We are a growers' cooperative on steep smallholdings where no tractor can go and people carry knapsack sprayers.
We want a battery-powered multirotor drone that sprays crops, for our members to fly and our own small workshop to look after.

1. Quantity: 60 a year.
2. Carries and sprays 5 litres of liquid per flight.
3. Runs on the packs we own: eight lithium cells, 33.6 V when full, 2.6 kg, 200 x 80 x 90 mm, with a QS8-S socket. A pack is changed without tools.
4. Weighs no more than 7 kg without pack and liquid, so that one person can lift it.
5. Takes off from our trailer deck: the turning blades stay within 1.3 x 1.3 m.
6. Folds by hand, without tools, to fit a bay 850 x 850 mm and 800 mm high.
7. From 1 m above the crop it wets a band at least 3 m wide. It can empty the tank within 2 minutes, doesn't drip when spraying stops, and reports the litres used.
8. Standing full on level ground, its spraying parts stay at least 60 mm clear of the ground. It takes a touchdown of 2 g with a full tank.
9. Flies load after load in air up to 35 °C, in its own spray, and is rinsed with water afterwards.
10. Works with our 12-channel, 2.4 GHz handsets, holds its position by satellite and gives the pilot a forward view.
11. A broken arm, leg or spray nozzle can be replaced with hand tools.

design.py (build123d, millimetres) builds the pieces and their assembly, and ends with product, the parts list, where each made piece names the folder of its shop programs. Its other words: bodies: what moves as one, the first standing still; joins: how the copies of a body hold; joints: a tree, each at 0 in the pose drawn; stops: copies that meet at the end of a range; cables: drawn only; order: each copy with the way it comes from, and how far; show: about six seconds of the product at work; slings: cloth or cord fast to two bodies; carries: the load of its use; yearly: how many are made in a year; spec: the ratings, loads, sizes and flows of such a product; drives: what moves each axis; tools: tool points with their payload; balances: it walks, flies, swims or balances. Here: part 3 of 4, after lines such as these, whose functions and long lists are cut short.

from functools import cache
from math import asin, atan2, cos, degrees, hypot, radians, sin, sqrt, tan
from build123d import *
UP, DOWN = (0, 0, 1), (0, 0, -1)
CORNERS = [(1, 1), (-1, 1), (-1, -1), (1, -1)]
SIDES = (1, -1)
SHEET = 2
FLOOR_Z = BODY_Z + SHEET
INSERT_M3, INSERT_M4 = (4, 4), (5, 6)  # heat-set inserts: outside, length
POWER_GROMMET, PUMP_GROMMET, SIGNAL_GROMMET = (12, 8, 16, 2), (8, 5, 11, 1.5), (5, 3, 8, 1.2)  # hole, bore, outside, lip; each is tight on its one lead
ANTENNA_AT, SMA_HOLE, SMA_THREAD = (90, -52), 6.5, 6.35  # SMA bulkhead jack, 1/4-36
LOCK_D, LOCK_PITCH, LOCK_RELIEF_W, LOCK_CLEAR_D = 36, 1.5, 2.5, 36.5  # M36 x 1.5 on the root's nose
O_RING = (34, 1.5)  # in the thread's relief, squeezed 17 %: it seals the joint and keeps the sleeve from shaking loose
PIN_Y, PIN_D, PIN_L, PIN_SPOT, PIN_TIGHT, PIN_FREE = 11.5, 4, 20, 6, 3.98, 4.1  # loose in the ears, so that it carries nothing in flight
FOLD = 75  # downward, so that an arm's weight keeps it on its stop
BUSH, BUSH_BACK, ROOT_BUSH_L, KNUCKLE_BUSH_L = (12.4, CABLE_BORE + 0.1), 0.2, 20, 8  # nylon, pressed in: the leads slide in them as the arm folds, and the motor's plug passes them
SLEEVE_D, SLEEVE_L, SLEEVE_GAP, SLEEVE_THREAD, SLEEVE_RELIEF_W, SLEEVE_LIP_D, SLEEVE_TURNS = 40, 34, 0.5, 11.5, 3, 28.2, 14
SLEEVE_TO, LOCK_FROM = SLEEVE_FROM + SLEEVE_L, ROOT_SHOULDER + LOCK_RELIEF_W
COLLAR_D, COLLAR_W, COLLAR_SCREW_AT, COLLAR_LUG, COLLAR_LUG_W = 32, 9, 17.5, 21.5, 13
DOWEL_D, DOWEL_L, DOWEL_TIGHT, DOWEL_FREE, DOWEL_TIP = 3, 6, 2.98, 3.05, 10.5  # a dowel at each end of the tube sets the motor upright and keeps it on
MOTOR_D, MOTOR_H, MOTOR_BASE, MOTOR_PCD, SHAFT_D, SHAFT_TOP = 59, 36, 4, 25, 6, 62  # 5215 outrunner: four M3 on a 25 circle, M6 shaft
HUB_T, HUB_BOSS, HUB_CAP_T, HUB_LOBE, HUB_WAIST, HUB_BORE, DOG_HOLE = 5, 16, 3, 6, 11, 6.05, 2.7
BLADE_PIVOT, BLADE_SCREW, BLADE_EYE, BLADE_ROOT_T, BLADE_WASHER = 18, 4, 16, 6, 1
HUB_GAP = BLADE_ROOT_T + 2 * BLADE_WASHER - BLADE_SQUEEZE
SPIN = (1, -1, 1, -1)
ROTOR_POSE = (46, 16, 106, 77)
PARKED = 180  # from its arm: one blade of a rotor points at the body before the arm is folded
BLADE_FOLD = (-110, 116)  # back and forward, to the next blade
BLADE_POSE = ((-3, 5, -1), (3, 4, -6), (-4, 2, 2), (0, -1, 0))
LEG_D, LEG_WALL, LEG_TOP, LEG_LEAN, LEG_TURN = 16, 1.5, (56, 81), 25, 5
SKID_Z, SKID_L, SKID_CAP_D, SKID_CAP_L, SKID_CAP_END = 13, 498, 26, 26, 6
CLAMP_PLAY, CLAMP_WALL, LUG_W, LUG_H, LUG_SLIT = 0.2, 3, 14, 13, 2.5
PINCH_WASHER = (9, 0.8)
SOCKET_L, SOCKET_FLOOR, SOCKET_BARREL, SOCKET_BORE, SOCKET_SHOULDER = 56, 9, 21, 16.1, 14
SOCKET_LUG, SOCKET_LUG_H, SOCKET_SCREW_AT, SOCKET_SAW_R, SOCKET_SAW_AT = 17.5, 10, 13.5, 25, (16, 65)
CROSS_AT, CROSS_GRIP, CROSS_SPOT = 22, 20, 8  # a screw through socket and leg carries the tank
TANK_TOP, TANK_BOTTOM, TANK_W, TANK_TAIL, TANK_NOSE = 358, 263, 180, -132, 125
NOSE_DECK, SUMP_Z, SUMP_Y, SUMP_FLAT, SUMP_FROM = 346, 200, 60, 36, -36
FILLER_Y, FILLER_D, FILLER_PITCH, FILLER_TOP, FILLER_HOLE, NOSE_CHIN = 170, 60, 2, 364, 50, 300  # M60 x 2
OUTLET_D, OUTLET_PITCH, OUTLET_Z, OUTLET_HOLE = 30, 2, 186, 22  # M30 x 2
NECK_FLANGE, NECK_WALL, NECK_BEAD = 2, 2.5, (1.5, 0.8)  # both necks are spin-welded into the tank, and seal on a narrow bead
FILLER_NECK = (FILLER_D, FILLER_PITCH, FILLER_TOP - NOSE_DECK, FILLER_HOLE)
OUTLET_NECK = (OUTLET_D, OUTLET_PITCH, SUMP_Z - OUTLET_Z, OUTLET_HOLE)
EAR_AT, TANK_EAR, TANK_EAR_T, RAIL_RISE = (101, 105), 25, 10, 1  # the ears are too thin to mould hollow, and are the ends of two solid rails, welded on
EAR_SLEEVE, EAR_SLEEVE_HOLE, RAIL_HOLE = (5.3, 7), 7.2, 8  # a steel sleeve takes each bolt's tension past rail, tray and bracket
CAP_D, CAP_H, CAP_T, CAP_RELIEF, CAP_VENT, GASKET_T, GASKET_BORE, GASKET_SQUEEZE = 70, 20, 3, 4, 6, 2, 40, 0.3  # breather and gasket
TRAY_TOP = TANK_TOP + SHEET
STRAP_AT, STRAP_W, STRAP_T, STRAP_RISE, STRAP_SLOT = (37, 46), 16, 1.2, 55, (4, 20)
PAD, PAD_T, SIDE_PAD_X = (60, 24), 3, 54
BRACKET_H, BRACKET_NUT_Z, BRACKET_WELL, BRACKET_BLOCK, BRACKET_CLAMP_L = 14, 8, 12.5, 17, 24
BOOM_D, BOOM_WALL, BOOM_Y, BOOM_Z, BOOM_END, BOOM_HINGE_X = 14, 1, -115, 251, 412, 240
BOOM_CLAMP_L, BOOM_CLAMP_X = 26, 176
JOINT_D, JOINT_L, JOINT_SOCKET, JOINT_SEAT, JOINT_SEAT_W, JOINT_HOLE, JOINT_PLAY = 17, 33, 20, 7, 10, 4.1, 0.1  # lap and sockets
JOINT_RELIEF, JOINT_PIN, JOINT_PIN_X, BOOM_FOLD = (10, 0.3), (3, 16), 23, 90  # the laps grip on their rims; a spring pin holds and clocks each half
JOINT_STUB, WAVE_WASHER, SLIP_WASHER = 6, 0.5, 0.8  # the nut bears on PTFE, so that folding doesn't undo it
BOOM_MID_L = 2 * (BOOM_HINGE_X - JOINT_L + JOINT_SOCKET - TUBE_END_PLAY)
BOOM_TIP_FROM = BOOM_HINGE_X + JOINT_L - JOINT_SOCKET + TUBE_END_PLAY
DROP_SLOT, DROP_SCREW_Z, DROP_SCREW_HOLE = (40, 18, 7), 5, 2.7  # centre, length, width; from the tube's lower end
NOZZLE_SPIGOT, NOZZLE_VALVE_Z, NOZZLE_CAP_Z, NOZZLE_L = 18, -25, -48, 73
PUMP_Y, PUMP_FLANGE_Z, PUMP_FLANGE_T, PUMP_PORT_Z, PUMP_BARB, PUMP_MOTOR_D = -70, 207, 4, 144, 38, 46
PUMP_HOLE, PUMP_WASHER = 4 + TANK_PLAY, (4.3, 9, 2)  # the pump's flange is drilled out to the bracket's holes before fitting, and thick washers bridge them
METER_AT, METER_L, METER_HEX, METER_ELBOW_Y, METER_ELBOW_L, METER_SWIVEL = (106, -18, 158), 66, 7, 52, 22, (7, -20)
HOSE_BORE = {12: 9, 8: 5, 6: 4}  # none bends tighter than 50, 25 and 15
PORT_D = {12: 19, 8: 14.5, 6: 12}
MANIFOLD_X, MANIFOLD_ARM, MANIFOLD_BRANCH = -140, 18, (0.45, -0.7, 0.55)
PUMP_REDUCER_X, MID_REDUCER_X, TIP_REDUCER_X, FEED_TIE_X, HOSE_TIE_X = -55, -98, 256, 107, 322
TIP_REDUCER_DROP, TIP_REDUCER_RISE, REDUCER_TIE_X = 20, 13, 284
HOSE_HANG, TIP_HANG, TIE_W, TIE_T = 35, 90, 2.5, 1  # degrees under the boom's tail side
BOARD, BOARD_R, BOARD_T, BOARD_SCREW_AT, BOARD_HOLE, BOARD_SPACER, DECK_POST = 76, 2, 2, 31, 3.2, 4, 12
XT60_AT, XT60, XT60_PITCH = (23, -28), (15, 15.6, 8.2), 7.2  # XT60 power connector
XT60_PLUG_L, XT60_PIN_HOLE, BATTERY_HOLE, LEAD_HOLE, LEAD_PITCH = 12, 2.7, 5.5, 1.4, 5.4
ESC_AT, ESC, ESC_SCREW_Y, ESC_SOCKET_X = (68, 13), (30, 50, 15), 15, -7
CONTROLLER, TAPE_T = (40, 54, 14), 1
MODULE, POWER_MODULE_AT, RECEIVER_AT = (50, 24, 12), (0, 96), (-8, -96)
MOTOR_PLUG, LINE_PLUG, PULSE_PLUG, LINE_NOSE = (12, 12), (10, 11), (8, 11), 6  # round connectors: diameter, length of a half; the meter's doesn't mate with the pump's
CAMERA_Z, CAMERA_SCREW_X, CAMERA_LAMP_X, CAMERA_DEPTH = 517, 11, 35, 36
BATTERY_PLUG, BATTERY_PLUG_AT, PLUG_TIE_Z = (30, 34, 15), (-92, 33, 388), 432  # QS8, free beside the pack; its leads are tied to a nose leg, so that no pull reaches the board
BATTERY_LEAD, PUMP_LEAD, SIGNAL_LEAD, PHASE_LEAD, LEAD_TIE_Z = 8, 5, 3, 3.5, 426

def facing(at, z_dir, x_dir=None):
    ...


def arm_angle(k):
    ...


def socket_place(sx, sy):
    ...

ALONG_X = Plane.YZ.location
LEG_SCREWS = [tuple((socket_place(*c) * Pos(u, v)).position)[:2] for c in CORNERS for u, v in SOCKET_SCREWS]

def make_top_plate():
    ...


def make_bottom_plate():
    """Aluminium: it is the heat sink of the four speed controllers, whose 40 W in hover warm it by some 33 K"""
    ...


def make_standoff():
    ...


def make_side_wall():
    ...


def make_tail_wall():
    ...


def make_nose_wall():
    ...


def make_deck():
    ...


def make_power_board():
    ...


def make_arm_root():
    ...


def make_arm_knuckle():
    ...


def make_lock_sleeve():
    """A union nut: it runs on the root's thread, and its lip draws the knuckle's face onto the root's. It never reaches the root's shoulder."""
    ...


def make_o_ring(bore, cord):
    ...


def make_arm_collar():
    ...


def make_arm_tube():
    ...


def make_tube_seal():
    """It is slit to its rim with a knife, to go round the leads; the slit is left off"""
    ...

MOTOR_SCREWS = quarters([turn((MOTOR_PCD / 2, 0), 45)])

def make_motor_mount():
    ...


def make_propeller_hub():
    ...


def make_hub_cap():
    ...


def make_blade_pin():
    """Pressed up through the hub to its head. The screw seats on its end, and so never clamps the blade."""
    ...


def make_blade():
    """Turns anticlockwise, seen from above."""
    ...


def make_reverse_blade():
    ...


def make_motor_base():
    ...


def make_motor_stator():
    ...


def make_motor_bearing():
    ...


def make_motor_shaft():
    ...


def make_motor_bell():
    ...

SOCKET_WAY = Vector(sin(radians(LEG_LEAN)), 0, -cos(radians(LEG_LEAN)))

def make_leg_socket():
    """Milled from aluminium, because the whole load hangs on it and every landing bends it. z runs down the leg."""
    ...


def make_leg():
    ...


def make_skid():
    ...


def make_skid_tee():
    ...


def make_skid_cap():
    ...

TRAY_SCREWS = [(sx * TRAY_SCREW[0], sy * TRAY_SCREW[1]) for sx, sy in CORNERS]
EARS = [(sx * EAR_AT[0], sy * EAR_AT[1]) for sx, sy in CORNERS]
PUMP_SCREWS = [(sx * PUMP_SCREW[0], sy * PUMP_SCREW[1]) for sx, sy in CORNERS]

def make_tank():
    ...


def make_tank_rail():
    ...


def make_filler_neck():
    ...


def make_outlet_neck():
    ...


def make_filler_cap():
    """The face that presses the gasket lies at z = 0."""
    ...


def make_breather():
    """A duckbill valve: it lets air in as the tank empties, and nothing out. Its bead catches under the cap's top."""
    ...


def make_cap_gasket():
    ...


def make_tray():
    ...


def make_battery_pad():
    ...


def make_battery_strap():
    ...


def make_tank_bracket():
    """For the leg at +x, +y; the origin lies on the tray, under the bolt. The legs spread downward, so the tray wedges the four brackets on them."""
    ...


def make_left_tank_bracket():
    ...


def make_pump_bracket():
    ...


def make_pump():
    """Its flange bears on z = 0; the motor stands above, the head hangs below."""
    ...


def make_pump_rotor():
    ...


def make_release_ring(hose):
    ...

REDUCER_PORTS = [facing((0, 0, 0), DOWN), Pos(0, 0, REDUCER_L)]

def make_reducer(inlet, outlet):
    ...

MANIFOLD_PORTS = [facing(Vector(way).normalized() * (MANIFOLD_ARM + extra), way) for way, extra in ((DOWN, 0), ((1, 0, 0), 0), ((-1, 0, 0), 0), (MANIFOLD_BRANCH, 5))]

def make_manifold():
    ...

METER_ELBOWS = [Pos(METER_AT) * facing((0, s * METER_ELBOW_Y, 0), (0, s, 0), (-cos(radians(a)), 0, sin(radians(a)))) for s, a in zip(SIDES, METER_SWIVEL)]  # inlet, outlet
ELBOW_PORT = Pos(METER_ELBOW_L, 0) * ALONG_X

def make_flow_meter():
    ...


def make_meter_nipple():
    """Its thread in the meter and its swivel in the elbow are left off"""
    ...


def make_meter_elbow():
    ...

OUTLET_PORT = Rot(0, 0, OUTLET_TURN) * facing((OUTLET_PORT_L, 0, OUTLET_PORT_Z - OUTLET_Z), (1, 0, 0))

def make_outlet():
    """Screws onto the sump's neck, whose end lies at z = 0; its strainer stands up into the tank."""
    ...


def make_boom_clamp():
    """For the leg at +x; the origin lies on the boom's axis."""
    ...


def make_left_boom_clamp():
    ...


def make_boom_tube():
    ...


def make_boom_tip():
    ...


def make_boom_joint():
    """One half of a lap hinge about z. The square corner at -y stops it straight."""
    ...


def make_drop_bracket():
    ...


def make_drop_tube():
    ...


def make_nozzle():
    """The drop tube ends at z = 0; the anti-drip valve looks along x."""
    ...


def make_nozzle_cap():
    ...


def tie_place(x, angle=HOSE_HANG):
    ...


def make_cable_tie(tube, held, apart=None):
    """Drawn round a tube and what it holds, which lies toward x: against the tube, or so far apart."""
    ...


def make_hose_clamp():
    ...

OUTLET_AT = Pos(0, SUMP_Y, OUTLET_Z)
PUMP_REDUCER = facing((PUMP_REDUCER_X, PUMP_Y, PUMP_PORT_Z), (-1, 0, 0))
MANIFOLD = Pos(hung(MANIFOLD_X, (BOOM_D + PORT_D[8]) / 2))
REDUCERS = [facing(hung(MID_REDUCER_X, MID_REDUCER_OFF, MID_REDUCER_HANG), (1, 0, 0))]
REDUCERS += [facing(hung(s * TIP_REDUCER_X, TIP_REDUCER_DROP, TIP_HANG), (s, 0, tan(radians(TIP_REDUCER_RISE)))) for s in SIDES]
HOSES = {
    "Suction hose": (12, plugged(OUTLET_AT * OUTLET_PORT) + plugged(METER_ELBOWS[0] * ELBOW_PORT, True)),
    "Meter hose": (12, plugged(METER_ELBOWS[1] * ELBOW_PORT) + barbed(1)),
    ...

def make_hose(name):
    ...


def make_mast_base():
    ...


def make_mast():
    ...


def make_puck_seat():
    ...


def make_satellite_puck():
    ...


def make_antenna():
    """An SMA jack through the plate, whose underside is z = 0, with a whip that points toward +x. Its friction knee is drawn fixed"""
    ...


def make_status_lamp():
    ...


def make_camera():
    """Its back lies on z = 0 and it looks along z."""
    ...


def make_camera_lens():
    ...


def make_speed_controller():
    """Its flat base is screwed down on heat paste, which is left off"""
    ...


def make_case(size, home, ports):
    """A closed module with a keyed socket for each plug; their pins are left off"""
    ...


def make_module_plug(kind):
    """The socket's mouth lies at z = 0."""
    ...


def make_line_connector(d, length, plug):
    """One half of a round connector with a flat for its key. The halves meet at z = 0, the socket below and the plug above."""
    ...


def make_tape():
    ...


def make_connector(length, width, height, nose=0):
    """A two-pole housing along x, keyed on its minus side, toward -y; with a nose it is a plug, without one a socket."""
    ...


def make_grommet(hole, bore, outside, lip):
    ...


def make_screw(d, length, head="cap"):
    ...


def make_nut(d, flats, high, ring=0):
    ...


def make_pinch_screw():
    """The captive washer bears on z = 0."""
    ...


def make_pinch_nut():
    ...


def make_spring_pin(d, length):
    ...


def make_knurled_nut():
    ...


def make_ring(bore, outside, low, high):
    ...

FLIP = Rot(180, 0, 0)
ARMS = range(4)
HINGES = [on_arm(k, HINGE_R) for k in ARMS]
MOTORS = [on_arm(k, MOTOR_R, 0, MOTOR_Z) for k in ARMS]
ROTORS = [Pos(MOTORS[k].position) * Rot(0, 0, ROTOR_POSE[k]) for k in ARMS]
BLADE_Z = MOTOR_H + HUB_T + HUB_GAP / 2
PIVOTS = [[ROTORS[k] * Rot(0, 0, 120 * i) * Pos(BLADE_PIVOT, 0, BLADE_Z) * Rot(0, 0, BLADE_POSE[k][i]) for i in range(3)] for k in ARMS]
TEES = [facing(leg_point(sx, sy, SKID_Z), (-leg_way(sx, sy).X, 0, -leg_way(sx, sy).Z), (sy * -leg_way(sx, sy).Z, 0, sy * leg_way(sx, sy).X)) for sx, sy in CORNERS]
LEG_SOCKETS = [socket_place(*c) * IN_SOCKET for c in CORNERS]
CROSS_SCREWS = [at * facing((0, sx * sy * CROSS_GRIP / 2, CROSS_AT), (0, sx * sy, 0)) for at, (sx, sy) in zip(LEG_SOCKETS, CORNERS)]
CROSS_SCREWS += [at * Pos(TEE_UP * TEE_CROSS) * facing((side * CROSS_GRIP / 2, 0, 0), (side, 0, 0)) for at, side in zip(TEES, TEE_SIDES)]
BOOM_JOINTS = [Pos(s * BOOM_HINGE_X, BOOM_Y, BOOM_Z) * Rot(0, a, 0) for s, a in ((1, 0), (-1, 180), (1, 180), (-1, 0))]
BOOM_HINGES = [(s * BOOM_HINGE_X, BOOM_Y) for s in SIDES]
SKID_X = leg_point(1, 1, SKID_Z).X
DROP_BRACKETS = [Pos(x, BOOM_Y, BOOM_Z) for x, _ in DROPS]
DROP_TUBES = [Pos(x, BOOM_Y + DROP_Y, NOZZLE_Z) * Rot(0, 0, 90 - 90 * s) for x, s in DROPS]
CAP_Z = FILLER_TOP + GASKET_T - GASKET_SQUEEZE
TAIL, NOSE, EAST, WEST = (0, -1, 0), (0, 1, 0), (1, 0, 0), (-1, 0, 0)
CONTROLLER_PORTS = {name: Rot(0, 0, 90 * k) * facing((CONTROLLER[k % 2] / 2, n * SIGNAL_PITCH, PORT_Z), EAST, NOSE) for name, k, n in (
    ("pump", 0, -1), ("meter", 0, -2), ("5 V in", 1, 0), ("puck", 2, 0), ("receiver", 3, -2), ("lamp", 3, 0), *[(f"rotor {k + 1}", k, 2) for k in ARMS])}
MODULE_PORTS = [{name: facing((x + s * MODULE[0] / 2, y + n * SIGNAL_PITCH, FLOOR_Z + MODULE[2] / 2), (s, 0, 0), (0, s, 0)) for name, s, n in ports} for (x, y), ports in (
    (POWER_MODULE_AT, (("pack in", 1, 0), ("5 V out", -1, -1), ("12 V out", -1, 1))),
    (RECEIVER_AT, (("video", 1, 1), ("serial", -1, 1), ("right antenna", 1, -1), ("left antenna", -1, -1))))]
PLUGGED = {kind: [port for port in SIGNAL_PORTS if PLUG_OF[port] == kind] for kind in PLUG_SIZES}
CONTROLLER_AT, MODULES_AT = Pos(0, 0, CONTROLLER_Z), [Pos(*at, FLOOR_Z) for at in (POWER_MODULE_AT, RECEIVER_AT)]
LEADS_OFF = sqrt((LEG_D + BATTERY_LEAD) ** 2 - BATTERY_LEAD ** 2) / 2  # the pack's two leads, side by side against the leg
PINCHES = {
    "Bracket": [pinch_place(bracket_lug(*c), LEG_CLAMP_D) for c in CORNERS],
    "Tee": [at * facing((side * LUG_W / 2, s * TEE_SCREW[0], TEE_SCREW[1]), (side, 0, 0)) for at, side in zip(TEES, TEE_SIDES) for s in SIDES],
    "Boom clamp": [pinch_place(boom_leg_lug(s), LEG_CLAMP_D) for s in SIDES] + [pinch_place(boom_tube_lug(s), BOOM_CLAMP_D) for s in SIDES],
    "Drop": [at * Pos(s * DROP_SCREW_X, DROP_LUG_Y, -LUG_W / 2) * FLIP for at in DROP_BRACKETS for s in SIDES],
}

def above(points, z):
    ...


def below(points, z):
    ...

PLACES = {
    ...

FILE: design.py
    "Propeller hub": [at * Pos(0, 0, MOTOR_H) for at in ROTORS],
    "Blade pin": [at * Pos(0, 0, -HUB_GAP / 2 - HUB_T) for k in ARMS for at in PIVOTS[k]],
    "Blade": PIVOTS[0] + PIVOTS[2],
    "Reverse blade": PIVOTS[1] + PIVOTS[3],
    "Blade washer": [at * Pos(0, 0, z) for k in ARMS for z in (-HUB_GAP / 2, BLADE_ROOT_T / 2) for at in PIVOTS[k]],
    "Hub cap": [at * Pos(0, 0, BLADE_Z + HUB_GAP / 2) for at in ROTORS],
    "Blade screw": [at * Pos(0, 0, HUB_GAP / 2 + HUB_CAP_T) for k in ARMS for at in PIVOTS[k]],
    "Propeller nut": [at * Pos(0, 0, BLADE_Z + HUB_GAP / 2 + HUB_CAP_T) for at in ROTORS],
    "Leg socket": LEG_SOCKETS,
    "Socket screw": [at * facing((SOCKET_SCREW_AT, COLLAR_LUG_W / 2, SOCKET_L - SOCKET_LUG_H / 2), NOSE) for at in LEG_SOCKETS],
    "Leg screw": above(LEG_SCREWS, FLOOR_Z),
    "Leg": [socket_place(*c) * facing(SOCKET_WAY * SOCKET_FLOOR, SOCKET_WAY, (0, 1, 0)) for c in CORNERS],
    "Cross screw": CROSS_SCREWS,
    "Cross nut": [at * Pos(0, 0, -CROSS_GRIP) * FLIP for at in CROSS_SCREWS],
    "Skid tee": TEES,
    "Skid": [facing((s * SKID_X, -SKID_L / 2, SKID_Z), (0, 1, 0)) for s in SIDES],
    "Skid cap": [facing((sx * SKID_X, sy * SKID_L / 2, SKID_Z), (0, sy, 0)) for sx, sy in CORNERS],
    "Tank bracket": [Pos(*EARS[i], TRAY_TOP) * Rot(0, 0, 90 * i) for i in (0, 2)],
    "Left tank bracket": [Pos(*EARS[i], TRAY_TOP) * Rot(0, 0, 90 * i - 90) for i in (1, 3)],
    "Tank": [Pos(0, 0, TANK_TOP)],
    "Tank rail": [Pos(0, s * EAR_AT[1], TANK_TOP - TANK_EAR_T) for s in SIDES],
    "Filler neck": [Pos(0, FILLER_Y, NOSE_DECK)],
    "Outlet neck": [Pos(0, SUMP_Y, SUMP_Z) * FLIP],
    "Tray insert": above(TRAY_SCREWS, TANK_TOP),
    "Pump insert": [Pos(0, PUMP_Y) * at for at in below(PUMP_SCREWS, TANK_BOTTOM)],
    "Tray": [Pos(0, 0, TANK_TOP)],
    "Tray washer": above(TRAY_SCREWS, TRAY_TOP),
    "Tray screw": above(TRAY_SCREWS, TRAY_TOP + 0.8),
    "Battery pad": [Pos(0, s * STRAP_AT[1], TRAY_TOP) for s in SIDES] + [Pos(s * SIDE_PAD_X, 0, TRAY_TOP) * Rot(0, 0, 90) for s in SIDES],
    "Battery strap": [Rot(0, 0, a) * Pos(0, STRAP_AT[1], TRAY_TOP) for a in (0, 180)],
    "Tank washer": below(EARS, TANK_TOP - TANK_EAR_T),
    "Tank bolt": below(EARS, TANK_TOP - TANK_EAR_T - 1),
    "Tank sleeve": above(EARS, TANK_TOP - TANK_EAR_T),
    "Bracket washer": above(EARS, TRAY_TOP + BRACKET_NUT_Z),
    "Tank nut": above(EARS, TRAY_TOP + BRACKET_NUT_Z + 1),
    "Filler cap": [Pos(0, FILLER_Y, CAP_Z)],
    "Breather": [Pos(0, FILLER_Y, CAP_Z)],
    "Cap gasket": [Pos(0, FILLER_Y, CAP_Z - GASKET_T)],
    "Outlet": [OUTLET_AT],
    "Outlet ring": [OUTLET_AT * OUTLET_PORT],
    "Pump bracket": [Pos(0, PUMP_Y, PUMP_FLANGE_Z)],
    "Pump": [Pos(0, PUMP_Y, PUMP_FLANGE_Z)],
    "Pump rotor": [Pos(0, PUMP_Y, PUMP_FLANGE_Z)],
    "Pump washer": [Pos(0, PUMP_Y) * at for at in below(PUMP_SCREWS, PUMP_FLANGE_Z - PUMP_FLANGE_T)],
    "Pump screw": [Pos(0, PUMP_Y) * at for at in below(PUMP_SCREWS, PUMP_FLANGE_Z - PUMP_FLANGE_T - PUMP_WASHER[2])],
    "Hose clamp": [facing((s * (PUMP_BARB - 7), PUMP_Y, PUMP_PORT_Z), (s, 0, 0), DOWN) for s in SIDES],
    "Flow meter": [Pos(METER_AT)],
    "Meter nipple": METER_ELBOWS,
    "Meter inlet elbow": METER_ELBOWS[:1],
    "Meter outlet elbow": METER_ELBOWS[1:],
    "Meter ring": [at * ELBOW_PORT for at in METER_ELBOWS],
    "Pump reducer": [PUMP_REDUCER],
    "Pump reducer inlet ring": [PUMP_REDUCER * REDUCER_PORTS[0]],
    "Pump reducer outlet ring": [PUMP_REDUCER * REDUCER_PORTS[1]],
    "Manifold": [MANIFOLD],
    "Manifold ring": [MANIFOLD * at for at in MANIFOLD_PORTS],
    "Reducer": REDUCERS,
    "Reducer inlet ring": [at * REDUCER_PORTS[0] for at in REDUCERS],
    "Reducer outlet ring": [at * REDUCER_PORTS[1] for at in REDUCERS],
    "Fitting tie": [tie_place(MANIFOLD_X + s * (MANIFOLD_ARM - 4)) for s in SIDES],
    "Reducer tie": [tie_place(s * REDUCER_TIE_X, TIP_HANG) for s in SIDES],
    "Feed tie": [tie_place(FEED_TIE_X, 65)],
    "Hose tie": [tie_place(s * HOSE_TIE_X, TIP_HANG) for s in SIDES],
    "Boom clamp": [Pos(BOOM_CLAMP_X, BOOM_Y, BOOM_Z)],
    "Left boom clamp": [Pos(-BOOM_CLAMP_X, BOOM_Y, BOOM_Z)],
    "Boom tube": [Pos(-BOOM_MID_L / 2, BOOM_Y, BOOM_Z) * ALONG_X],
    "Boom joint": BOOM_JOINTS,
    "Boom pin": [at * Pos(-JOINT_PIN_X, 0) for at in BOOM_JOINTS],
    "Boom washer": above(BOOM_HINGES, BOOM_Z - JOINT_SEAT - WAVE_WASHER),

    "Boom spacer": below(BOOM_HINGES, BOOM_Z - JOINT_SEAT - WAVE_WASHER),
    "Boom pivot": below(BOOM_HINGES, BOOM_Z - JOINT_SEAT - WAVE_WASHER - JOINT_STUB),
    "Slip washer": above(BOOM_HINGES, BOOM_Z + JOINT_SEAT),
    "Boom nut": above(BOOM_HINGES, BOOM_Z + JOINT_SEAT + SLIP_WASHER),
    "Boom tip": [facing((s * BOOM_TIP_FROM, BOOM_Y, BOOM_Z), (s, 0, 0), (0, s, 0)) for s in SIDES],
    "Drop bracket": DROP_BRACKETS,
    "Drop tube": DROP_TUBES,
    "Nozzle": [Pos(at.position) for at in DROP_TUBES],
    "Nozzle cap": [Pos(at.position) * Pos(0, 0, NOZZLE_CAP_Z) for at in DROP_TUBES],
    "Nozzle screw": [at * Pos(BOOM_D / 2, 0, DROP_SCREW_Z) * ALONG_X for at in DROP_TUBES],
    "Pinch screw": [at for group in PINCHES.values() for at in group],
    "Pinch nut": [at * Pos(0, 0, -LUG_W) * FLIP for group in PINCHES.values() for at in group],
    **{name: [Pos(run[0][0])] for name, (_, run) in HOSES.items()},
}


def placed(name, piece):
    return [at * piece for at in PLACES[name]]


if __name__ == "__main__":
    assembly = Compound(children=[
        *placed("Bottom plate", make_bottom_plate()),  # Bottom plate
        *placed("Top plate", make_top_plate()),  # Top plate
        *placed("Standoff", make_standoff()),  # Standoff
        *placed("Side wall", make_side_wall()),  # Side wall
        *placed("Tail wall", make_tail_wall()),  # Tail wall
        *placed("Nose wall", make_nose_wall()),  # Nose wall
        *placed("Wall insert", make_ring(3, INSERT_M3[0], -INSERT_M3[1], 0)),  # Wall insert
        *placed("Wall screw", make_screw(3, 6)),  # Wall screw
        *placed("Top screw", make_screw(3, 8)),  # Top screw
        *placed("Bottom screw", make_screw(3, 8, "button")),  # Bottom screw
        *placed("Power grommet", make_grommet(*POWER_GROMMET)),  # Power grommet
        *placed("Lead grommet", make_grommet(*PUMP_GROMMET)),  # Lead grommet
        *placed("Signal grommet", make_grommet(*SIGNAL_GROMMET)),  # Signal grommet
        *placed("Board spacer", make_ring(3.2, 6, 0, BOARD_SPACER)),  # Board spacer
        *placed("Power board", make_power_board()),  # Power board
        *placed("Power socket", make_connector(*XT60)),  # Power socket
        *placed("Power plug", make_connector(XT60_PLUG_L, *XT60[1:], 7)),  # Power plug
        *placed("Deck post", make_nut(3, 5.5, DECK_POST)),  # Deck post
        *placed("Board screw", make_screw(3, 12, "button")),  # Board screw
        *placed("Deck", make_deck()),  # Deck
        *placed("Deck screw", make_screw(3, 6, "button")),  # Deck screw
        *placed("Foam tape", make_tape()),  # Foam tape
        *placed("Flight controller", make_case(CONTROLLER, CONTROLLER_AT, CONTROLLER_PORTS)),  # Flight controller
        *placed("Power module", make_case(MODULE, MODULES_AT[0], MODULE_PORTS[0])),  # Power module
        *placed("Receiver", make_case(MODULE, MODULES_AT[1], MODULE_PORTS[1])),  # Receiver
        *placed("Signal plug", make_module_plug("Signal plug")),  # Signal plug
        *placed("Five volt plug", make_module_plug("Five volt plug")),  # Five volt plug
        *placed("Twelve volt plug", make_module_plug("Twelve volt plug")),  # Twelve volt plug
        *placed("Pack plug", make_module_plug("Pack plug")),  # Pack plug
        *placed("Coax plug", make_module_plug("Coax plug")),  # Coax plug
        *placed("Speed controller", make_speed_controller()),  # Speed controller
        *placed("Controller screw", make_screw(3, 6, "button")),  # Controller screw
        *placed("Antenna", make_antenna()),  # Antenna
        *placed("Antenna nut", make_nut(SMA_THREAD, 8, 2)),  # Antenna nut
        *placed("Status lamp", make_status_lamp()),  # Status lamp
        *placed("Lamp screw", make_screw(2.2, 6.5, "pan")),  # Lamp screw
        *placed("Camera", make_camera()),  # Camera
        *placed("Camera lamp", make_camera_lens()),  # Camera lamp
        *placed("Camera screw", make_screw(3, 8, "button")),  # Camera screw
        *placed("Battery plug", make_connector(*BATTERY_PLUG, 9)),  # Battery plug
        *placed("Plug tie", make_cable_tie(LEG_D, 2 * BATTERY_LEAD, LEADS_OFF)),  # Plug tie
        *placed("Pump lead tie", make_cable_tie(LEG_D, SIGNAL_LEAD, LEG_D / 2 + PUMP_LEAD + 1.5 * SIGNAL_LEAD)),  # Pump lead tie
        *placed("Line socket", make_line_connector(*LINE_PLUG, False)),  # Line socket
        *placed("Line plug", make_line_connector(*LINE_PLUG, True)),  # Line plug
        *placed("Pulse socket", make_line_connector(*PULSE_PLUG, False)),  # Pulse socket
        *placed("Pulse plug", make_line_connector(*PULSE_PLUG, True)),  # Pulse plug
        *placed("Motor plug", make_line_connector(*MOTOR_PLUG, True)),  # Motor plug
        *placed("Mast base", make_mast_base()),  # Mast base
        *placed("Mast screw", make_screw(3, 12)),  # Mast screw
        *placed("Mast", make_mast()),  # Mast
        *placed("Puck seat", make_puck_seat()),  # Puck seat
        *placed("Satellite puck", make_satellite_puck()),  # Satellite puck
        *placed("Arm root", make_arm_root()),  # Arm root
        *placed("Arm knuckle", make_arm_knuckle()),  # Arm knuckle
        *placed("Hinge pin", make_ring(0, PIN_D, 0, PIN_L)),  # Hinge pin
        *placed("Root bush", make_ring(*BUSH, 0, ROOT_BUSH_L)),  # Root bush
        *placed("Knuckle bush", make_ring(*BUSH, 0, KNUCKLE_BUSH_L)),  # Knuckle bush
        *placed("Lock ring", make_o_ring(*O_RING)),  # Lock ring
        *placed("Lock sleeve", make_lock_sleeve()),  # Lock sleeve
        *placed("Arm collar", make_arm_collar()),  # Arm collar
        *placed("Collar screw", make_screw(3, 12)),  # Collar screw
        *placed("Arm tube", make_arm_tube()),  # Arm tube
        *placed("Tube dowel", make_ring(0, DOWEL_D, 0, DOWEL_L)),  # Tube dowel
        *placed("Tube seal", make_tube_seal()),  # Tube seal
        *placed("Motor mount", make_motor_mount()),  # Motor mount
        *placed("Mount screw", make_screw(3, 12)),  # Mount screw
        *placed("Motor base", make_motor_base()),  # Motor base
        *placed("Motor stator", make_motor_stator()),  # Motor stator
        *placed("Motor bearing", make_motor_bearing()),  # Motor bearing
        *placed("Motor bell", make_motor_bell()),  # Motor bell
        *placed("Motor shaft", make_motor_shaft()),  # Motor shaft
        *placed("Motor screw", make_screw(3, 10, "button")),  # Motor screw
        *placed("Propeller hub", make_propeller_hub()),  # Propeller hub
        *placed("Blade pin", make_blade_pin()),  # Blade pin
        *placed("Blade", make_blade()),  # Blade
        *placed("Reverse blade", make_reverse_blade()),  # Reverse blade
        *placed("Blade washer", make_ring(6.4, 12, 0, BLADE_WASHER)),  # Blade washer
        *placed("Hub cap", make_hub_cap()),  # Hub cap
        *placed("Blade screw", make_screw(BLADE_SCREW, 8, "button")),  # Blade screw
        *placed("Propeller nut", make_nut(6, 10, 5.2, 1.8)),  # Propeller nut
        *placed("Leg socket", make_leg_socket()),  # Leg socket
        *placed("Socket screw", make_screw(3, 12)),  # Socket screw
        *placed("Leg screw", make_screw(3, 8, "button")),  # Leg screw
        *placed("Leg", make_leg()),  # Leg
        *placed("Cross screw", make_screw(3, 25, "button")),  # Cross screw
        *placed("Cross nut", make_nut(3, 5.5, 2.4, 1.6)),  # Cross nut
        *placed("Skid tee", make_skid_tee()),  # Skid tee
        *placed("Skid", make_skid()),  # Skid
        *placed("Skid cap", make_skid_cap()),  # Skid cap
        *placed("Tank bracket", make_tank_bracket()),  # Tank bracket
        *placed("Left tank bracket", make_left_tank_bracket()),  # Left tank bracket
        *placed("Tank", make_tank()),  # Tank
        *placed("Tank rail", make_tank_rail()),  # Tank rail
        *placed("Filler neck", make_filler_neck()),  # Filler neck
        *placed("Outlet neck", make_outlet_neck()),  # Outlet neck
        *placed("Tray insert", make_ring(3, INSERT_M3[0], -INSERT_M3[1], 0)),  # Tray insert
        *placed("Pump insert", make_ring(4, INSERT_M4[0], -INSERT_M4[1], 0)),  # Pump insert
        *placed("Tray", make_tray()),  # Tray
        *placed("Tray washer", make_ring(3.2, 9, 0, 0.8)),  # Tray washer
        *placed("Tray screw", make_screw(3, 6, "button")),  # Tray screw
        *placed("Battery pad", make_battery_pad()),  # Battery pad
        *placed("Battery strap", make_battery_strap()),  # Battery strap
        *placed("Tank washer", make_ring(5.3, 15, 0, 1)),  # Tank washer
        *placed("Tank bolt", make_screw(5, 30)),  # Tank bolt
        *placed("Tank sleeve", make_ring(*EAR_SLEEVE, 0, TANK_EAR_T + SHEET + BRACKET_NUT_Z)),  # Tank sleeve
        *placed("Bracket washer", make_ring(5.3, 10, 0, 1)),  # Bracket washer
        *placed("Tank nut", make_nut(5, 8, 4.7, 1.5)),  # Tank nut
        *placed("Filler cap", make_filler_cap()),  # Filler cap
        *placed("Breather", make_breather()),  # Breather
        *placed("Cap gasket", make_cap_gasket()),  # Cap gasket
        *placed("Outlet", make_outlet()),  # Outlet
        *placed("Outlet ring", make_release_ring(12)),  # Outlet ring
        *placed("Pump bracket", make_pump_bracket()),  # Pump bracket
        *placed("Pump", make_pump()),  # Pump
        *placed("Pump rotor", make_pump_rotor()),  # Pump rotor
        *placed("Pump washer", make_ring(*PUMP_WASHER[:2], 0, PUMP_WASHER[2])),  # Pump washer
        *placed("Pump screw", make_screw(4, 70)),  # Pump screw
        *placed("Hose clamp", make_hose_clamp()),  # Hose clamp
        *placed("Flow meter", make_flow_meter()),  # Flow meter
        *placed("Meter nipple", make_meter_nipple()),  # Meter nipple
        *placed("Meter inlet elbow", make_meter_elbow()),  # Meter inlet elbow
        *placed("Meter outlet elbow", make_meter_elbow()),  # Meter outlet elbow
        *placed("Meter ring", make_release_ring(12)),  # Meter ring
        *placed("Pump reducer", make_reducer(12, 8)),  # Pump reducer
        *placed("Pump reducer inlet ring", make_release_ring(12)),  # Pump reducer inlet ring
        *placed("Pump reducer outlet ring", make_release_ring(8)),  # Pump reducer outlet ring
        *placed("Manifold", make_manifold()),  # Manifold
        *placed("Manifold ring", make_release_ring(8)),  # Manifold ring
        *placed("Reducer", make_reducer(8, 6)),  # Reducer
        *placed("Reducer inlet ring", make_release_ring(8)),  # Reducer inlet ring
        *placed("Reducer outlet ring", make_release_ring(6)),  # Reducer outlet ring
        *placed("Fitting tie", make_cable_tie(BOOM_D, PORT_D[8])),  # Fitting tie
        *placed("Reducer tie", make_cable_tie(BOOM_D, PORT_D[6] + 0.8, TIP_REDUCER_DROP - (REDUCER_TIE_X - TIP_REDUCER_X) * tan(radians(TIP_REDUCER_RISE)))),  # Reducer tie
        *placed("Feed tie", make_cable_tie(BOOM_D, 8)),  # Feed tie
        *placed("Hose tie", make_cable_tie(BOOM_D, 6)),  # Hose tie
        *placed("Boom clamp", make_boom_clamp()),  # Boom clamp
        *placed("Left boom clamp", make_left_boom_clamp()),  # Left boom clamp
        *placed("Boom tube", make_boom_tube()),  # Boom tube
        *placed("Boom joint", make_boom_joint()),  # Boom joint
        *placed("Boom pin", make_spring_pin(*JOINT_PIN)),  # Boom pin
        *placed("Boom pivot", make_screw(4, 35)),  # Boom pivot
        *placed("Boom spacer", make_ring(4.3, 8, 0, JOINT_STUB)),  # Boom spacer
        *placed("Boom washer", make_ring(4.3, 9, 0, WAVE_WASHER)),  # Boom washer
        *placed("Slip washer", make_ring(4.3, 9, 0, SLIP_WASHER)),  # Slip washer
        *placed("Boom nut", make_knurled_nut()),  # Boom nut
        *placed("Boom tip", make_boom_tip()),  # Boom tip
        *placed("Drop bracket", make_drop_bracket()),  # Drop bracket
        *placed("Drop tube", make_drop_tube()),  # Drop tube
        *placed("Nozzle", make_nozzle()),  # Nozzle
        *placed("Nozzle cap", make_nozzle_cap()),  # Nozzle cap
        *placed("Nozzle screw", make_screw(2.5, 4, "pan")),  # Nozzle screw
        *placed("Pinch screw", make_pinch_screw()),  # Pinch screw
        *placed("Pinch nut", make_pinch_nut()),  # Pinch nut
        *placed("Suction hose", make_hose("Suction hose")),  # Suction hose
        *placed("Meter hose", make_hose("Meter hose")),  # Meter hose
        *placed("Pump hose", make_hose("Pump hose")),  # Pump hose
        *placed("Riser hose", make_hose("Riser hose")),  # Riser hose
        *placed("Centre feed hose", make_hose("Centre feed hose")),  # Centre feed hose
        *placed("Right feed hose", make_hose("Right feed hose")),  # Right feed hose
        *placed("Left feed hose", make_hose("Left feed hose")),  # Left feed hose
        *placed("Centre drop hose", make_hose("Centre drop hose")),  # Centre drop hose
        *placed("Right drop hose", make_hose("Right drop hose")),  # Right drop hose
        *placed("Left drop hose", make_hose("Left drop hose")),  # Left drop hose
    ])


def copies(name, *numbers):
    return [f"{name}-{n}" for n in numbers or range(1, len(PLACES[name]) + 1)]


def share(name, k, parts=4):
    """The copies of a piece that belong to one of several like groups."""
    each = len(PLACES[name]) // parts
    return copies(name)[k * each:(k + 1) * each]


def one(name, k=0):
    return f"{name}-{k + 1}"


def place_of(copy):
    name, _, number = copy.rpartition("-")
    return PLACES[name][int(number) - 1]


def numbers(vector):
    return [round(v, 4) for v in Vector(vector)]


def way_of(at, way=UP):
    return numbers((at * Pos(way)).position - at.position)


def thread(d, pitch, start, end, male=False):
    return {"male": male, "d": d, "pitch": pitch, "from": list(start), "to": list(end)}


def made(name, material, finish, **more):
    return {name: {"folder": name.lower().replace(" ", "_"), "material": material, "finish": finish, **more}}


def bought(name, what, finish, material=None, grams=None, **more):
    return {name: {"bought": what, "finish": finish, **({"material": material, "grams": grams} if material else {}), **more}}


CARBON, ALLOY = ("phenolic laminate", "#2b2c2f plastic"), ("aluminium 6061-T6", "black anodised")
PRINTED, NATURAL, BLACK, BLUE = ("PETG", "#1b1b1d plastic"), ("HDPE", "#dcdbd7 plastic"), "black plastic", "#3159b5 plastic"
BLACKENED = "blackened steel"  # spray and rinsing water reach every screw, so all are stainless, grade A2, under their black
MOTOR = "brushless outrunner motor 5215, 365 KV, 8S 33.6 V 60 A, 1.1 N m continuous at 35 C, M6 shaft"
PUMP = "diaphragm pump 5 l/min, 3.5 bar, with brushless motor 24 to 36 V 60 W and driver"
NOZZLE = "spray nozzle body with 0.7 bar anti-drip valve, push-in for 6 mm hose"
METER, OUTLET = "turbine flow meter 0.3 to 6 l/min, 5 V pulse output, with two push-in elbows for 12 mm hose", "tank outlet M30 x 2 with strainer, seal and push-in elbow for 12 mm hose"
CAMERA, ANTENNA = "flight camera with two LED lamps, 12 V 6 W", "2.4 GHz whip antenna with SMA bulkhead jack"
SCREWS = {"Wall screw": "ISO4762 M3x6", "Top screw": "ISO4762 M3x8", "Bottom screw": "ISO7380 M3x8", "Board screw": "ISO7380 M3x12", "Deck screw": "ISO7380 M3x6",
          "Controller screw": "ISO7380 M3x6", "Camera screw": "ISO7380 M3x8", "Mast screw": "ISO4762 M3x12", "Collar screw": "ISO4762 M3x12",
          "Mount screw": "ISO4762 M3x12", "Motor screw": "ISO7380 M3x10", "Propeller nut": "ISO7040 M6", "Leg screw": "ISO7380 M3x8", "Socket screw": "ISO4762 M3x12",
          "Tank bolt": "ISO4762 M5x30", "Bracket washer": "ISO7089 M5", "Tank nut": "ISO7040 M5", "Pump screw": "ISO4762 M4x70",
          "Boom pivot": "ISO4762 M4x35", "Boom washer": "DIN137 M4", "Boom nut": "DIN466 M4", "Cross screw": "ISO7380 M3x25", "Cross nut": "ISO10511 M3"}
BRIGHT_SCREWS = {"Blade screw": "ISO7380 M4x8", "Tray screw": "ISO7380 M3x6", "Lamp screw": "TAPPING 2.2x6.5", "Nozzle screw": "ISO7045 M2.5x4"}

pieces = {
    **{k: v for n in ("Top plate", "Deck", "Tray", "Arm tube", "Leg", "Skid", "Boom tube", "Boom tip", "Drop tube") for k, v in made(n, *CARBON).items()},
    **{k: v for n in ("Side wall", "Tail wall", "Nose wall", "Skid tee", "Tank bracket", "Left tank bracket", "Pump bracket", "Boom clamp", "Left boom clamp", "Drop bracket")
       for k, v in made(n, *PRINTED).items()},
    **{k: v for n in ("Bottom plate", "Standoff", "Arm knuckle", "Arm collar", "Motor mount", "Propeller hub", "Hub cap", "Leg socket", "Boom joint", "Mast base", "Puck seat")
       for k, v in made(n, *ALLOY).items()},
    **made("Mast", "aluminium 7075-T6", "black anodised"),
    **made("Blade pin", "stainless steel 303", "stainless steel"),
    **made("Arm root", *ALLOY, threads=[thread(LOCK_D, LOCK_PITCH, (0, 0, 0), (LOCK_FROM, 0, 0), True)]),
    **made("Lock sleeve", *ALLOY, threads=[thread(LOCK_D, LOCK_PITCH, (0, 0, LOCK_FROM), (0, 0, LOCK_FROM + SLEEVE_THREAD))]),
    **made("Tank", *NATURAL),
    **made("Tank rail", *NATURAL),
    **{k: v for n, (d, pitch, high, _) in (("Filler neck", FILLER_NECK), ("Outlet neck", OUTLET_NECK))
       for k, v in made(n, *NATURAL, threads=[thread(d, pitch, (0, 0, high - NECK_BEAD[1]), (0, 0, NECK_FLANGE + 1.5 * pitch), True)]).items()},
    **made("Filler cap", *NATURAL, threads=[thread(FILLER_D, FILLER_PITCH, (0, 0, CAP_T - CAP_H), (0, 0, -CAP_RELIEF))]),
    **made("Cap gasket", "rubber EPDM", "black rubber"),
    **made("Tube seal", "rubber EPDM", "black rubber"),
    **made("Battery pad", "foam", "black rubber"),
    **made("Power board", "FR4", "green"),
    **{name: {"bought": f"{what} stainless", "finish": BLACKENED} for name, what in SCREWS.items()},
    **{name: {"bought": f"{what} stainless", "finish": "stainless steel"} for name, what in BRIGHT_SCREWS.items()},
    **bought("Pinch screw", "socket cap screw M3 x 20 with captive washer 9 x 0.8, stainless", BLACKENED, "stainless steel 304", 1.7, threads=[thread(3, 0.5, (0, 0, PINCH_WASHER[1] - 20), (0, 0, -1.5), True)]),
    **bought("Pinch nut", "flange nut M3 with nylon insert, flange 8, stainless", BLACKENED, "stainless steel 304", 0.7, threads=[thread(3, 0.5, (0, 0, 0), (0, 0, 4.5))]),
    **{name: {"bought": "INSERT M3x4"} for name in ("Wall insert", "Tray insert")},
    "Pump insert": {"bought": "INSERT M4x6"},
    **bought("Hinge pin", "hardened dowel pin 4 m6 x 20, stainless C1, ISO 8734", "stainless steel", "stainless steel 420", 1.95),
    "Tube dowel": {"bought": "ISO2338 3x6 stainless", "finish": "stainless steel"},
    "Lock ring": {"bought": "ORING 34x1.5"},
    **bought("Root bush", "nylon cable bush for a 13.5 mm bore, 12.4 inside, 20 long", "white plastic", "PA6", 0.55),
    **bought("Knuckle bush", "nylon cable bush for a 13.5 mm bore, 12.4 inside, 8 long", "white plastic", "PA6", 0.2),
    **bought("Blade washer", "ptfe washer M6, 6.4 x 12 x 1, thin, graded by thickness", BLACK, "PTFE", 0.2),
    **bought("Slip washer", "ptfe washer M4, 4.3 x 9 x 0.8", "white plastic", "PTFE", 0.1),
    **bought("Boom pin", "slotted spring pin ISO 8752 3 x 16, heavy duty, stainless", "stainless steel", "stainless spring steel 301", 0.5),
    **bought("Boom spacer", "round spacer M4 x 6, bore 4.3, outside 8, aluminium", "black anodised", "aluminium", 0.6),
    **bought("Tank sleeve", "round spacer M5 x 20, bore 5.3, outside 7, stainless", "stainless steel", "stainless steel 304", 2.6),
    **bought("Tray washer", "large or penny washer ISO7093 M3, 9 x 0.8, stainless", BLACKENED, "stainless steel 304", 0.35),
    **bought("Tank washer", "large or penny washer ISO7093 M5, 15 x 1, stainless", BLACKENED, "stainless steel 304", 1.2),
    **bought("Pump washer", "thick washer M4, 4.3 x 9 x 2, stainless", BLACKENED, "stainless steel 304", 0.8),
    **bought("Power grommet", "rubber grommet for a 12 mm hole, 12 x 8, 2 mm panel", "black rubber", "rubber", 0.95, flexible=True),
    **bought("Lead grommet", "rubber grommet for an 8 mm hole, 8 x 5, 2 mm panel", "black rubber", "rubber", 0.35, flexible=True),
    **bought("Signal grommet", "rubber grommet for a 5 mm hole, 5 x 3, 2 mm panel", "black rubber", "rubber", 0.15, flexible=True),
    **bought("Board spacer", "round spacer M3 x 4, bore 3.2, outside 6, nylon", "white plastic", "PA6", 0.1),
    **bought("Deck post", "brass board pillar, tapped M3 through, 12 long, 5.5 across flats", "brass", "brass", 2.1,
             threads=[thread(3, 0.5, (0, 0, z), (0, 0, DECK_POST / 2)) for z in (0, DECK_POST)]),
    **bought("Power socket", "XT60PW-F board socket, 30 A, 60 A peak", "yellow plastic", "PA6", 4),
    **bought("Power plug", "XT60 lead plug, 30 A, 60 A peak", "yellow plastic", "PA6", 4),
    **bought("Battery plug", "QS8 lead plug, for the pack's anti-spark QS8-S socket, 110 A, 300 A peak", BLACK, "PA6", 30),
    **bought("Motor plug", "keyed three-pole lead plug with 3.5 mm bullet contacts, 60 A continuous", BLACK, "PA6", 4),
    **bought("Line socket", "sealed in-line socket, 4 pins, 60 V 10 A", BLACK, "PA6", 1.5),
    **bought("Line plug", "sealed in-line plug, 4 pins, 60 V 10 A", BLACK, "PA6", 1.5),
    **bought("Pulse socket", "sealed in-line socket, 3 pins, 60 V 2 A", BLACK, "PA6", 1),
    **bought("Pulse plug", "sealed in-line plug, 3 pins, 60 V 2 A", BLACK, "PA6", 1),
    **bought("Signal plug", "keyed crimp plug, 4 pins, 50 V 3 A", "white plastic", "PA6", 0.3),
    **bought("Five volt plug", "keyed crimp plug, 3 pins at 1.5 mm, 50 V 3 A", "red plastic", "PA6", 0.3),
    **bought("Twelve volt plug", "keyed crimp plug, 2 pins at 2.5 mm, 50 V 3 A", BLACK, "PA6", 0.3),
    **bought("Pack plug", "XT30 lead plug, 15 A", "yellow plastic", "PA6", 1),
    **bought("Coax plug", "MMCX coaxial plug, 50 ohms, to 6 GHz", "brass", "brass", 0.5),
    **bought("Foam tape", "double-sided damping foam tape 36 x 50 x 1", "grey rubber", "foam", 0.5),
    **bought("Flight controller", "agricultural flight controller module with gyros, accelerometers and barometer, 5 V 2 W", "grey anodised", "aluminium", 55),
    **bought("Power module", "power module, 11 to 50 V in, 5 V 3 A and 12 V 1 A out, with voltage sensing", "grey anodised", "aluminium", 30),
    **bought("Receiver", "12-channel 2.4 GHz receiver module with video link and two MMCX antenna jacks, 5 V 1.5 W", BLACK, "ABS", 20),
    **bought("Speed controller", "sealed brushless speed controller module 80 A, 8S 33.6 V, current limit set to 60 A, flat aluminium case, keyed socket for the phases", "red anodised", "aluminium", 45,
             threads=[thread(3, 0.5, (0, s * ESC_SCREW_Y, 0), (0, s * ESC_SCREW_Y, 6)) for s in SIDES]),
    **bought("Antenna", ANTENNA, BLACK, "TPE", 14, threads=[thread(SMA_THREAD, 0.706, (0, 0, 8), (0, 0, 0), True)]),
    **bought("Antenna nut", "SMA panel nut 1/4-36", "brass", "brass", 0.4, threads=[thread(SMA_THREAD, 0.706, (0, 0, 0), (0, 0, 2))]),
    **bought("Status lamp", "status LED module, 5 V 0.5 W", BLACK, "PC", 12),
    **bought("Camera", CAMERA, BLACK, "ABS", 55, threads=[thread(3, 0.5, (s * CAMERA_SCREW_X, 0, 0), (s * CAMERA_SCREW_X, 0, 7)) for s in SIDES]),
    **bought("Camera lamp", CAMERA, "#d8dade plastic", "PC", 1),
    **bought("Satellite puck", "satellite receiver and compass module, 64 mm puck, 5 V 0.4 W", "white plastic", "ABS", 35),
    **bought("Motor base", MOTOR, "black anodised", "aluminium", 28, threads=[thread(3, 0.5, (x, y, 0), (x, y, MOTOR_BASE)) for x, y in MOTOR_SCREWS]),
    **bought("Motor stator", MOTOR, "copper", "copper on silicon steel", 145),
    **bought("Motor bearing", MOTOR, "steel", "bearing steel", 3.8),
    **bought("Motor bell", MOTOR, "black anodised", "aluminium and steel", 94),
    **bought("Motor shaft", MOTOR, "steel", "hardened shaft steel", 14, threads=[thread(SHAFT_D, 1, (0, 0, SHAFT_TOP), (0, 0, MOTOR_H + 12), True)]),
    **bought("Blade", "folding propeller blade 18 x 6.5 inch, anticlockwise", "#2f3033 plastic", "PA6-GF30", 18),
    **bought("Reverse blade", "folding propeller blade 18 x 6.5 inch, clockwise", "#2f3033 plastic", "PA6-GF30", 18),
    **bought("Breather", "duckbill valve for a 6 mm hole, silicone, opens at 5 mbar", "#dcdbd7 rubber", "silicone", 0.3),
    **bought("Skid cap", "rubber ferrule for 16 mm tube", "black rubber", "rubber", 10),
    **bought("Battery strap", "hook-and-loop battery strap 16 x 450", "#18181a fabric", "webbing", 8, flexible=True),  # what is doubled back is drawn as one layer
    **bought("Outlet", OUTLET, BLACK, "PP", 22, threads=[thread(OUTLET_D, OUTLET_PITCH, (0, 0, 11), (0, 0, 0))]),
    **bought("Outlet ring", OUTLET, BLUE, "acetal (POM)", 0.5),
    **bought("Pump", PUMP, BLACK, "PA6-GF30", 300),
    **bought("Pump rotor", PUMP, "steel", "steel", 90),
    **bought("Hose clamp", "ear hose clamp 12 mm, stainless", "stainless steel", "stainless steel 304", 2),
    **bought("Flow meter", METER, "#d3cec8 plastic", "acetal (POM)", 30),
    **bought("Meter nipple", METER, "brass", "brass", 12),
    **bought("Meter inlet elbow", METER, "#d3cec8 plastic", "acetal (POM)", 6),
    **bought("Meter outlet elbow", METER, BLUE, "acetal (POM)", 6),
    **bought("Meter ring", METER, BLUE, "acetal (POM)", 0.5),
    **{k: v for name, what, grams, rings in (("Pump reducer", "push-in reducer 12 to 8 mm hose", 11, ("inlet ring", "outlet ring")), ("Reducer", "push-in reducer 8 to 6 mm hose", 6, ("inlet ring", "outlet ring")),
                                             ("Manifold", "push-in four-way manifold for 8 mm hose", 16, ("ring",)))
       for part in (bought(name, what, BLACK, "PBT-GF30", grams), *[bought(f"{name} {ring}", what, BLUE, "acetal (POM)", 0.3) for ring in rings]) for k, v in part.items()},
    **{k: v for n in ("Feed tie", "Hose tie") for k, v in bought(n, "cable tie 2.5 x 100, nylon, 80 N", BLACK, "PA6", 0.3, flexible=True).items()},
    **{k: v for n in ("Fitting tie", "Reducer tie", "Pump lead tie", "Plug tie") for k, v in bought(n, "cable tie 2.5 x 160, nylon, 80 N", BLACK, "PA6", 0.5, flexible=True).items()},
    **bought("Nozzle", NOZZLE, BLACK, "acetal (POM)", 24, threads=[thread(2.5, 0.45, (s * 5.95, 0, DROP_SCREW_Z), (s * 2.6, 0, DROP_SCREW_Z)) for s in SIDES]
             + [thread(18, 1.5, (0, 0, NOZZLE_CAP_Z - 10), (0, 0, NOZZLE_CAP_Z), True)]),
    **bought("Nozzle cap", "screw-on flat fan nozzle tip 110 degrees, 1 l/min, M18 x 1.5", "#0c8a63 plastic", "acetal (POM)", 6, threads=[thread(18, 1.5, (0, 0, 0), (0, 0, -10))]),
    **{name: {"bought": f"polyurethane hose {d} x {HOSE_BORE[d]}, {7 if d == 12 else 10} bar", "material": "TPU", "finish": "#dfe5e8 plastic", "tube": d} for name, (d, _) in HOSES.items()},
}


def blades(k):
    return share("Blade" if SPIN[k] > 0 else "Reverse blade", k // 2, 2)


def pinches(group, *which):
    """The screws, and the nuts, of a group of pinch clamps."""
    first = sum(len(PINCHES[g]) for g in list(PINCHES)[:list(PINCHES).index(group)])
    return [[one(name, first + i) for i in which or range(len(PINCHES[group]))] for name in ("Pinch screw", "Pinch nut")]


bodies = {"frame": ["Bottom plate-1"], "pump shaft": ["Pump rotor-1"], "cap": ["Filler cap-1", "Cap gasket-1", "Breather-1"]}
joints = [
    {"name": "pump", "type": "hinge", "on": "frame", "moves": "pump shaft", "at": [0, PUMP_Y, PUMP_FLANGE_Z], "axis": list(UP)},
    {"name": "filler", "type": "screw", "on": "frame", "moves": "cap", "at": [0, FILLER_Y, CAP_Z], "axis": list(UP), "pitch": FILLER_PITCH, "range": [0, 2880], "comes_out": True},
]
stops = []
drives = [{"joint": "pump", "by": ["Pump-1", "Pump rotor-1"], "rated": 0.15, "peak": 0.3, "speed": 21000}]
GROMMETS = copies("Power grommet") + copies("Lead grommet") + copies("Signal grommet")
# Every screw without a lock nut or a wave washer is set with medium thread locker, which has no join here
joins = [
    # Inserts are melted in and hold by their knurls
    *[[one("Wall insert", i + half), wall, "press"] for half in (0, 5) for i, wall in enumerate(("Side wall-1", "Side wall-2", "Tail wall-1", "Nose wall-1", "Nose wall-1"))],
    *[[insert, "Tank-1", "press"] for insert in copies("Pump insert")], *[[one("Tray insert", i), one("Tank rail", i // 2), "press"] for i in range(4)],
    *[[piece, "Tank-1", "weld"] for piece in ("Filler neck-1", "Outlet neck-1", *copies("Tank rail"))],
    *[[grommet, "Bottom plate-1", "snap"] for grommet in GROMMETS], ["Breather-1", "Filler cap-1", "snap"],
    # Plugs hold by their contacts and latches, not by a press fit
    *[[plug, case, "press"] for case, ports in zip(("Flight controller-1", "Power module-1", "Receiver-1"), (CONTROLLER_PORTS, *MODULE_PORTS))
      for kind in PLUGGED for plug, port in zip(copies(kind), PLUGGED[kind]) if port in ports],
    *[[plug, socket, "press"] for plugs, sockets in (("Power plug", "Power socket"), ("Motor plug", "Speed controller"), ("Line plug", "Line socket"), ("Pulse plug", "Pulse socket"))
      for plug, socket in zip(copies(plugs), copies(sockets))],
    ["Plug tie-1", "Leg-2", "tie"], ["Pump lead tie-1", "Leg-4", "tie"],
    # Modules and puck stick by double-sided tape and can be peeled off; only the controller's tape is drawn
    *[[module, "Bottom plate-1", "glue"] for module in ("Power module-1", "Receiver-1")],
    ["Foam tape-1", "Deck-1", "glue"], ["Flight controller-1", "Foam tape-1", "glue"], ["Satellite puck-1", "Puck seat-1", "glue"],
    ["Mast-1", "Mast base-1", "glue"], ["Puck seat-1", "Mast-1", "glue"],
    *[[pad, "Tray-1", "glue"] for pad in copies("Battery pad")],
    *[[strap, "Tray-1", "tie"] for strap in copies("Battery strap")],  # through two slots, closed by hook and loop
    *[[clamp, "Boom tube-1", "clamp"] for clamp in ("Boom clamp-1", "Left boom clamp-1", "Drop bracket-1")],
    ["Boom clamp-1", "Leg-4", "clamp"], ["Left boom clamp-1", "Leg-3", "clamp"],
    *[[one("Drop tube", i), one("Drop bracket", i), "glue"] for i in range(3)],
    # In the push-in fittings a hose is held by a collet and sealed by a ring; only on the pump's barbs is it a press fit
    *[[f"{hose} hose-1", fitting, "press"] for hose, fittings in {
        "Suction": ("Outlet-1", "Meter inlet elbow-1"), "Meter": ("Meter outlet elbow-1", "Pump-1"), "Pump": ("Pump-1", "Pump reducer-1"), "Riser": ("Pump reducer-1", "Manifold-1"),
        "Centre feed": ("Manifold-1", "Reducer-1"), "Right feed": ("Manifold-1", "Reducer-2"), "Left feed": ("Manifold-1", "Reducer-3"),
        "Centre drop": ("Reducer-1", "Nozzle-1"), "Right drop": ("Reducer-2", "Nozzle-2"), "Left drop": ("Reducer-3", "Nozzle-3")}.items() for fitting in fittings],
    ["Hose clamp-1", "Meter hose-1", "clamp"], ["Hose clamp-2", "Pump hose-1", "clamp"],
    *[[tie, held, "tie"] for tie, both in {
        "Fitting tie-1": ("Boom tube-1", "Manifold-1"), "Fitting tie-2": ("Boom tube-1", "Manifold-1"),
        "Feed tie-1": ("Boom tube-1", "Right feed hose-1"), "Reducer tie-1": ("Boom tip-1", "Reducer-2"), "Reducer tie-2": ("Boom tip-2", "Reducer-3"),
        "Hose tie-1": ("Boom tip-1", "Right drop hose-1"), "Hose tie-2": ("Boom tip-2", "Left drop hose-1")}.items() for held in both],
]
TANK_BRACKETS = ["Tank bracket-1", "Left tank bracket-1", "Tank bracket-2", "Left tank bracket-2"]
MOTOR_FIXED = ("Motor base", "Motor stator", "Motor bearing")
UNLOCKED = 360 * SLEEVE_TURNS

ROTORS_PARKED = {f"rotor {k + 1}": (arm_angle(k) + PARKED - ROTOR_POSE[k] + 60) % 120 - 60 for k in ARMS}
BOOM_FOLDS = ("right boom fold", "left boom fold")

for k in ARMS:
    n = k + 1
    knuckle, root, tube = one("Arm knuckle", k), one("Arm root", k), one("Arm tube", k)
    bodies[f"arm {n}"] = [c for name in ("Arm knuckle", "Knuckle bush", "Arm collar", "Collar screw", "Arm tube", "Tube dowel", "Tube seal", "Motor mount", "Mount screw", "Motor screw", *MOTOR_FIXED)
                          for c in share(name, k)]
    bodies[f"sleeve {n}"] = [one("Lock sleeve", k)]
    bodies[f"propeller {n}"] = [c for name in ("Motor bell", "Motor shaft", "Propeller hub", "Blade pin", "Hub cap", "Blade washer", "Blade screw", "Propeller nut") for c in share(name, k)]
    joints += [
        {"name": f"fold {n}", "type": "hinge", "on": "frame", "moves": f"arm {n}", "at": numbers((HINGES[k] * Pos(0, 0, -PIN_Y)).position), "axis": way_of(HINGES[k], NOSE), "range": [0, FOLD],
         "holds_by": [one("Lock sleeve", k), knuckle], "after": {f"lock {n}": UNLOCKED, f"rotor {n}": ROTORS_PARKED[f"rotor {n}"], **dict.fromkeys(BOOM_FOLDS, BOOM_FOLD)}},
        {"name": f"lock {n}", "type": "screw", "on": f"arm {n}", "moves": f"sleeve {n}", "at": numbers(HINGES[k].position), "axis": way_of(HINGES[k], (1, 0, 0)), "pitch": LOCK_PITCH,
         "range": [0, UNLOCKED], "comes_out": True},  # after eight turns the sleeve is off the root's thread, and slides on up to the collar
        {"name": f"rotor {n}", "type": "hinge", "on": f"arm {n}", "moves": f"propeller {n}", "at": numbers(MOTORS[k].position), "axis": list(UP)},
    ]
    for i, blade in enumerate(blades(k)):
        bodies[f"blade {n}{'abc'[i]}"] = [blade]
        joints.append({"name": f"blade pivot {n}{'abc'[i]}", "type": "hinge", "on": f"propeller {n}", "moves": f"blade {n}{'abc'[i]}", "at": numbers(PIVOTS[k][i].position), "axis": list(UP),
                       "range": sorted(SPIN[k] * angle - BLADE_POSE[k][i] for angle in BLADE_FOLD), "holds_by": [share("Blade washer", k)[i], blade]})
    stops += [{"joint": f"fold {n}", "at": angle, "between": [knuckle, root]} for angle in (0, FOLD)]
    drives.append({"joint": f"rotor {n}", "by": [one("Motor base", k), one("Motor bell", k)], "rated": 1.1, "peak": 1.55, "speed": 42000})
    skid = one("Skid", k in (1, 2))
    joins += [[one("Hinge pin", k), root, "press"], [one("Root bush", k), root, "press"], [one("Knuckle bush", k), knuckle, "press"],
              [one("Arm collar", k), knuckle, "clamp"], [knuckle, tube, "clamp"], [one("Motor mount", k), tube, "clamp"],
              *[[dowel, holder, "press"] for dowel, holder in zip(share("Tube dowel", k), (knuckle, one("Motor mount", k)))], [one("Tube seal", k), tube, "press"],
              *[[pin, one("Propeller hub", k), "press"] for pin in share("Blade pin", k)],
              [one("Power socket", k), "Power board-1", "solder"],
              *[[clamp, one("Leg", k), "clamp"] for clamp in (one("Leg socket", k), one("Skid tee", k), TANK_BRACKETS[k])],
              [one("Skid tee", k), skid, "clamp"], [one("Skid cap", k), skid, "press"]]

for i, (side, s) in enumerate(zip(("right", "left"), SIDES)):
    inner, outer = one("Boom joint", i), one("Boom joint", i + 2)
    screws, nuts = pinches("Drop", 2 * i + 2, 2 * i + 3)
    bodies[f"{side} boom"] = [outer, one("Boom pin", i + 2), f"{side.title()} drop hose-1", *screws, *nuts, *[one(name, i) for name in ("Boom tip", "Reducer tie", "Hose tie")],
                              *[one(name, i + 1) for name in ("Drop bracket", "Drop tube", "Nozzle", "Nozzle cap", "Nozzle screw", "Reducer", "Reducer inlet ring", "Reducer outlet ring")]]
    joints.append({"name": f"{side} boom fold", "type": "hinge", "on": "frame", "moves": f"{side} boom", "at": [s * BOOM_HINGE_X, BOOM_Y, BOOM_Z], "axis": [0, 0, s], "range": [0, BOOM_FOLD], "holds_by": [inner, outer]})
    stops += [{"joint": f"{side} boom fold", "at": angle, "between": [outer, inner]} for angle in (0, BOOM_FOLD)]
    joins += [[one("Drop bracket", i + 1), one("Boom tip", i), "clamp"],
              *[[one("Boom pin", j), piece, "press"] for j, pinned in ((i, (inner, "Boom tube-1")), (i + 2, (outer, one("Boom tip", i)))) for piece in pinned]]


def put(what, way=UP, travel=30):
    return [{"put": [what] if isinstance(what, str) else what, "from": numbers(Vector(way).normalized()), "travel": travel}]


def drive_in(what, travel=20, way=UP):
    """Each copy comes in along one of its own axes; those that come the same way share a step."""
    steps = {}
    for copy in copies(what) if isinstance(what, str) else what:
        steps.setdefault(tuple(v + 0.0 for v in way_of(place_of(copy), way)), []).append(copy)
    return [step for direction, group in steps.items() for step in put(group, direction, travel)]


def tighten(group, *which):
    screws, nuts = pinches(group, *which)
    return drive_in(screws, 20) + drive_in(nuts, 5)


def threaded(*what):
    """Ties and straps are drawn shut in place. So too stand the hoses, which are bent and pushed into their fittings"""
    return [{"put": [copy], "in_place": "tied" if "tie" in copy else "threaded"} for copy in what]


def aside(name, first, steps, way=UP, travel=60):
    return [{"group": name, "steps": [{"put": first}, *steps]}, *put("@" + name, way, travel)]


def unit(i, *names):
    return [c for name in names for c in share(name, i, len(PLACES[names[0]]))]


def wall_inserts(*which):
    return drive_in([one("Wall insert", i + half) for half in (0, 5) for i in which], 6)


# The screws of the boom clamps and the centre drop are only started before leg and boom go through, and the sleeves and pinch screws are tightened last
order = [{"put": ["Bottom plate-1"]}, *put(GROMMETS)]
for k in ARMS:
    out = way_of(HINGES[k], (1, 0, 0))
    order += aside(f"arm {k + 1}", [one("Arm root", k)], [
        *put(one("Root bush", k), out), *put(one("Lock ring", k), out, 20), *put(one("Arm knuckle", k), out), *drive_in([one("Hinge pin", k)], 30),
        *put(one("Knuckle bush", k), out, 50), *put(one("Arm tube", k), out, 45), *drive_in(share("Tube dowel", k)[:1], 8),
        *put(one("Lock sleeve", k), out, 290), *put(one("Arm collar", k), out, 230), *drive_in([one("Collar screw", k)])])
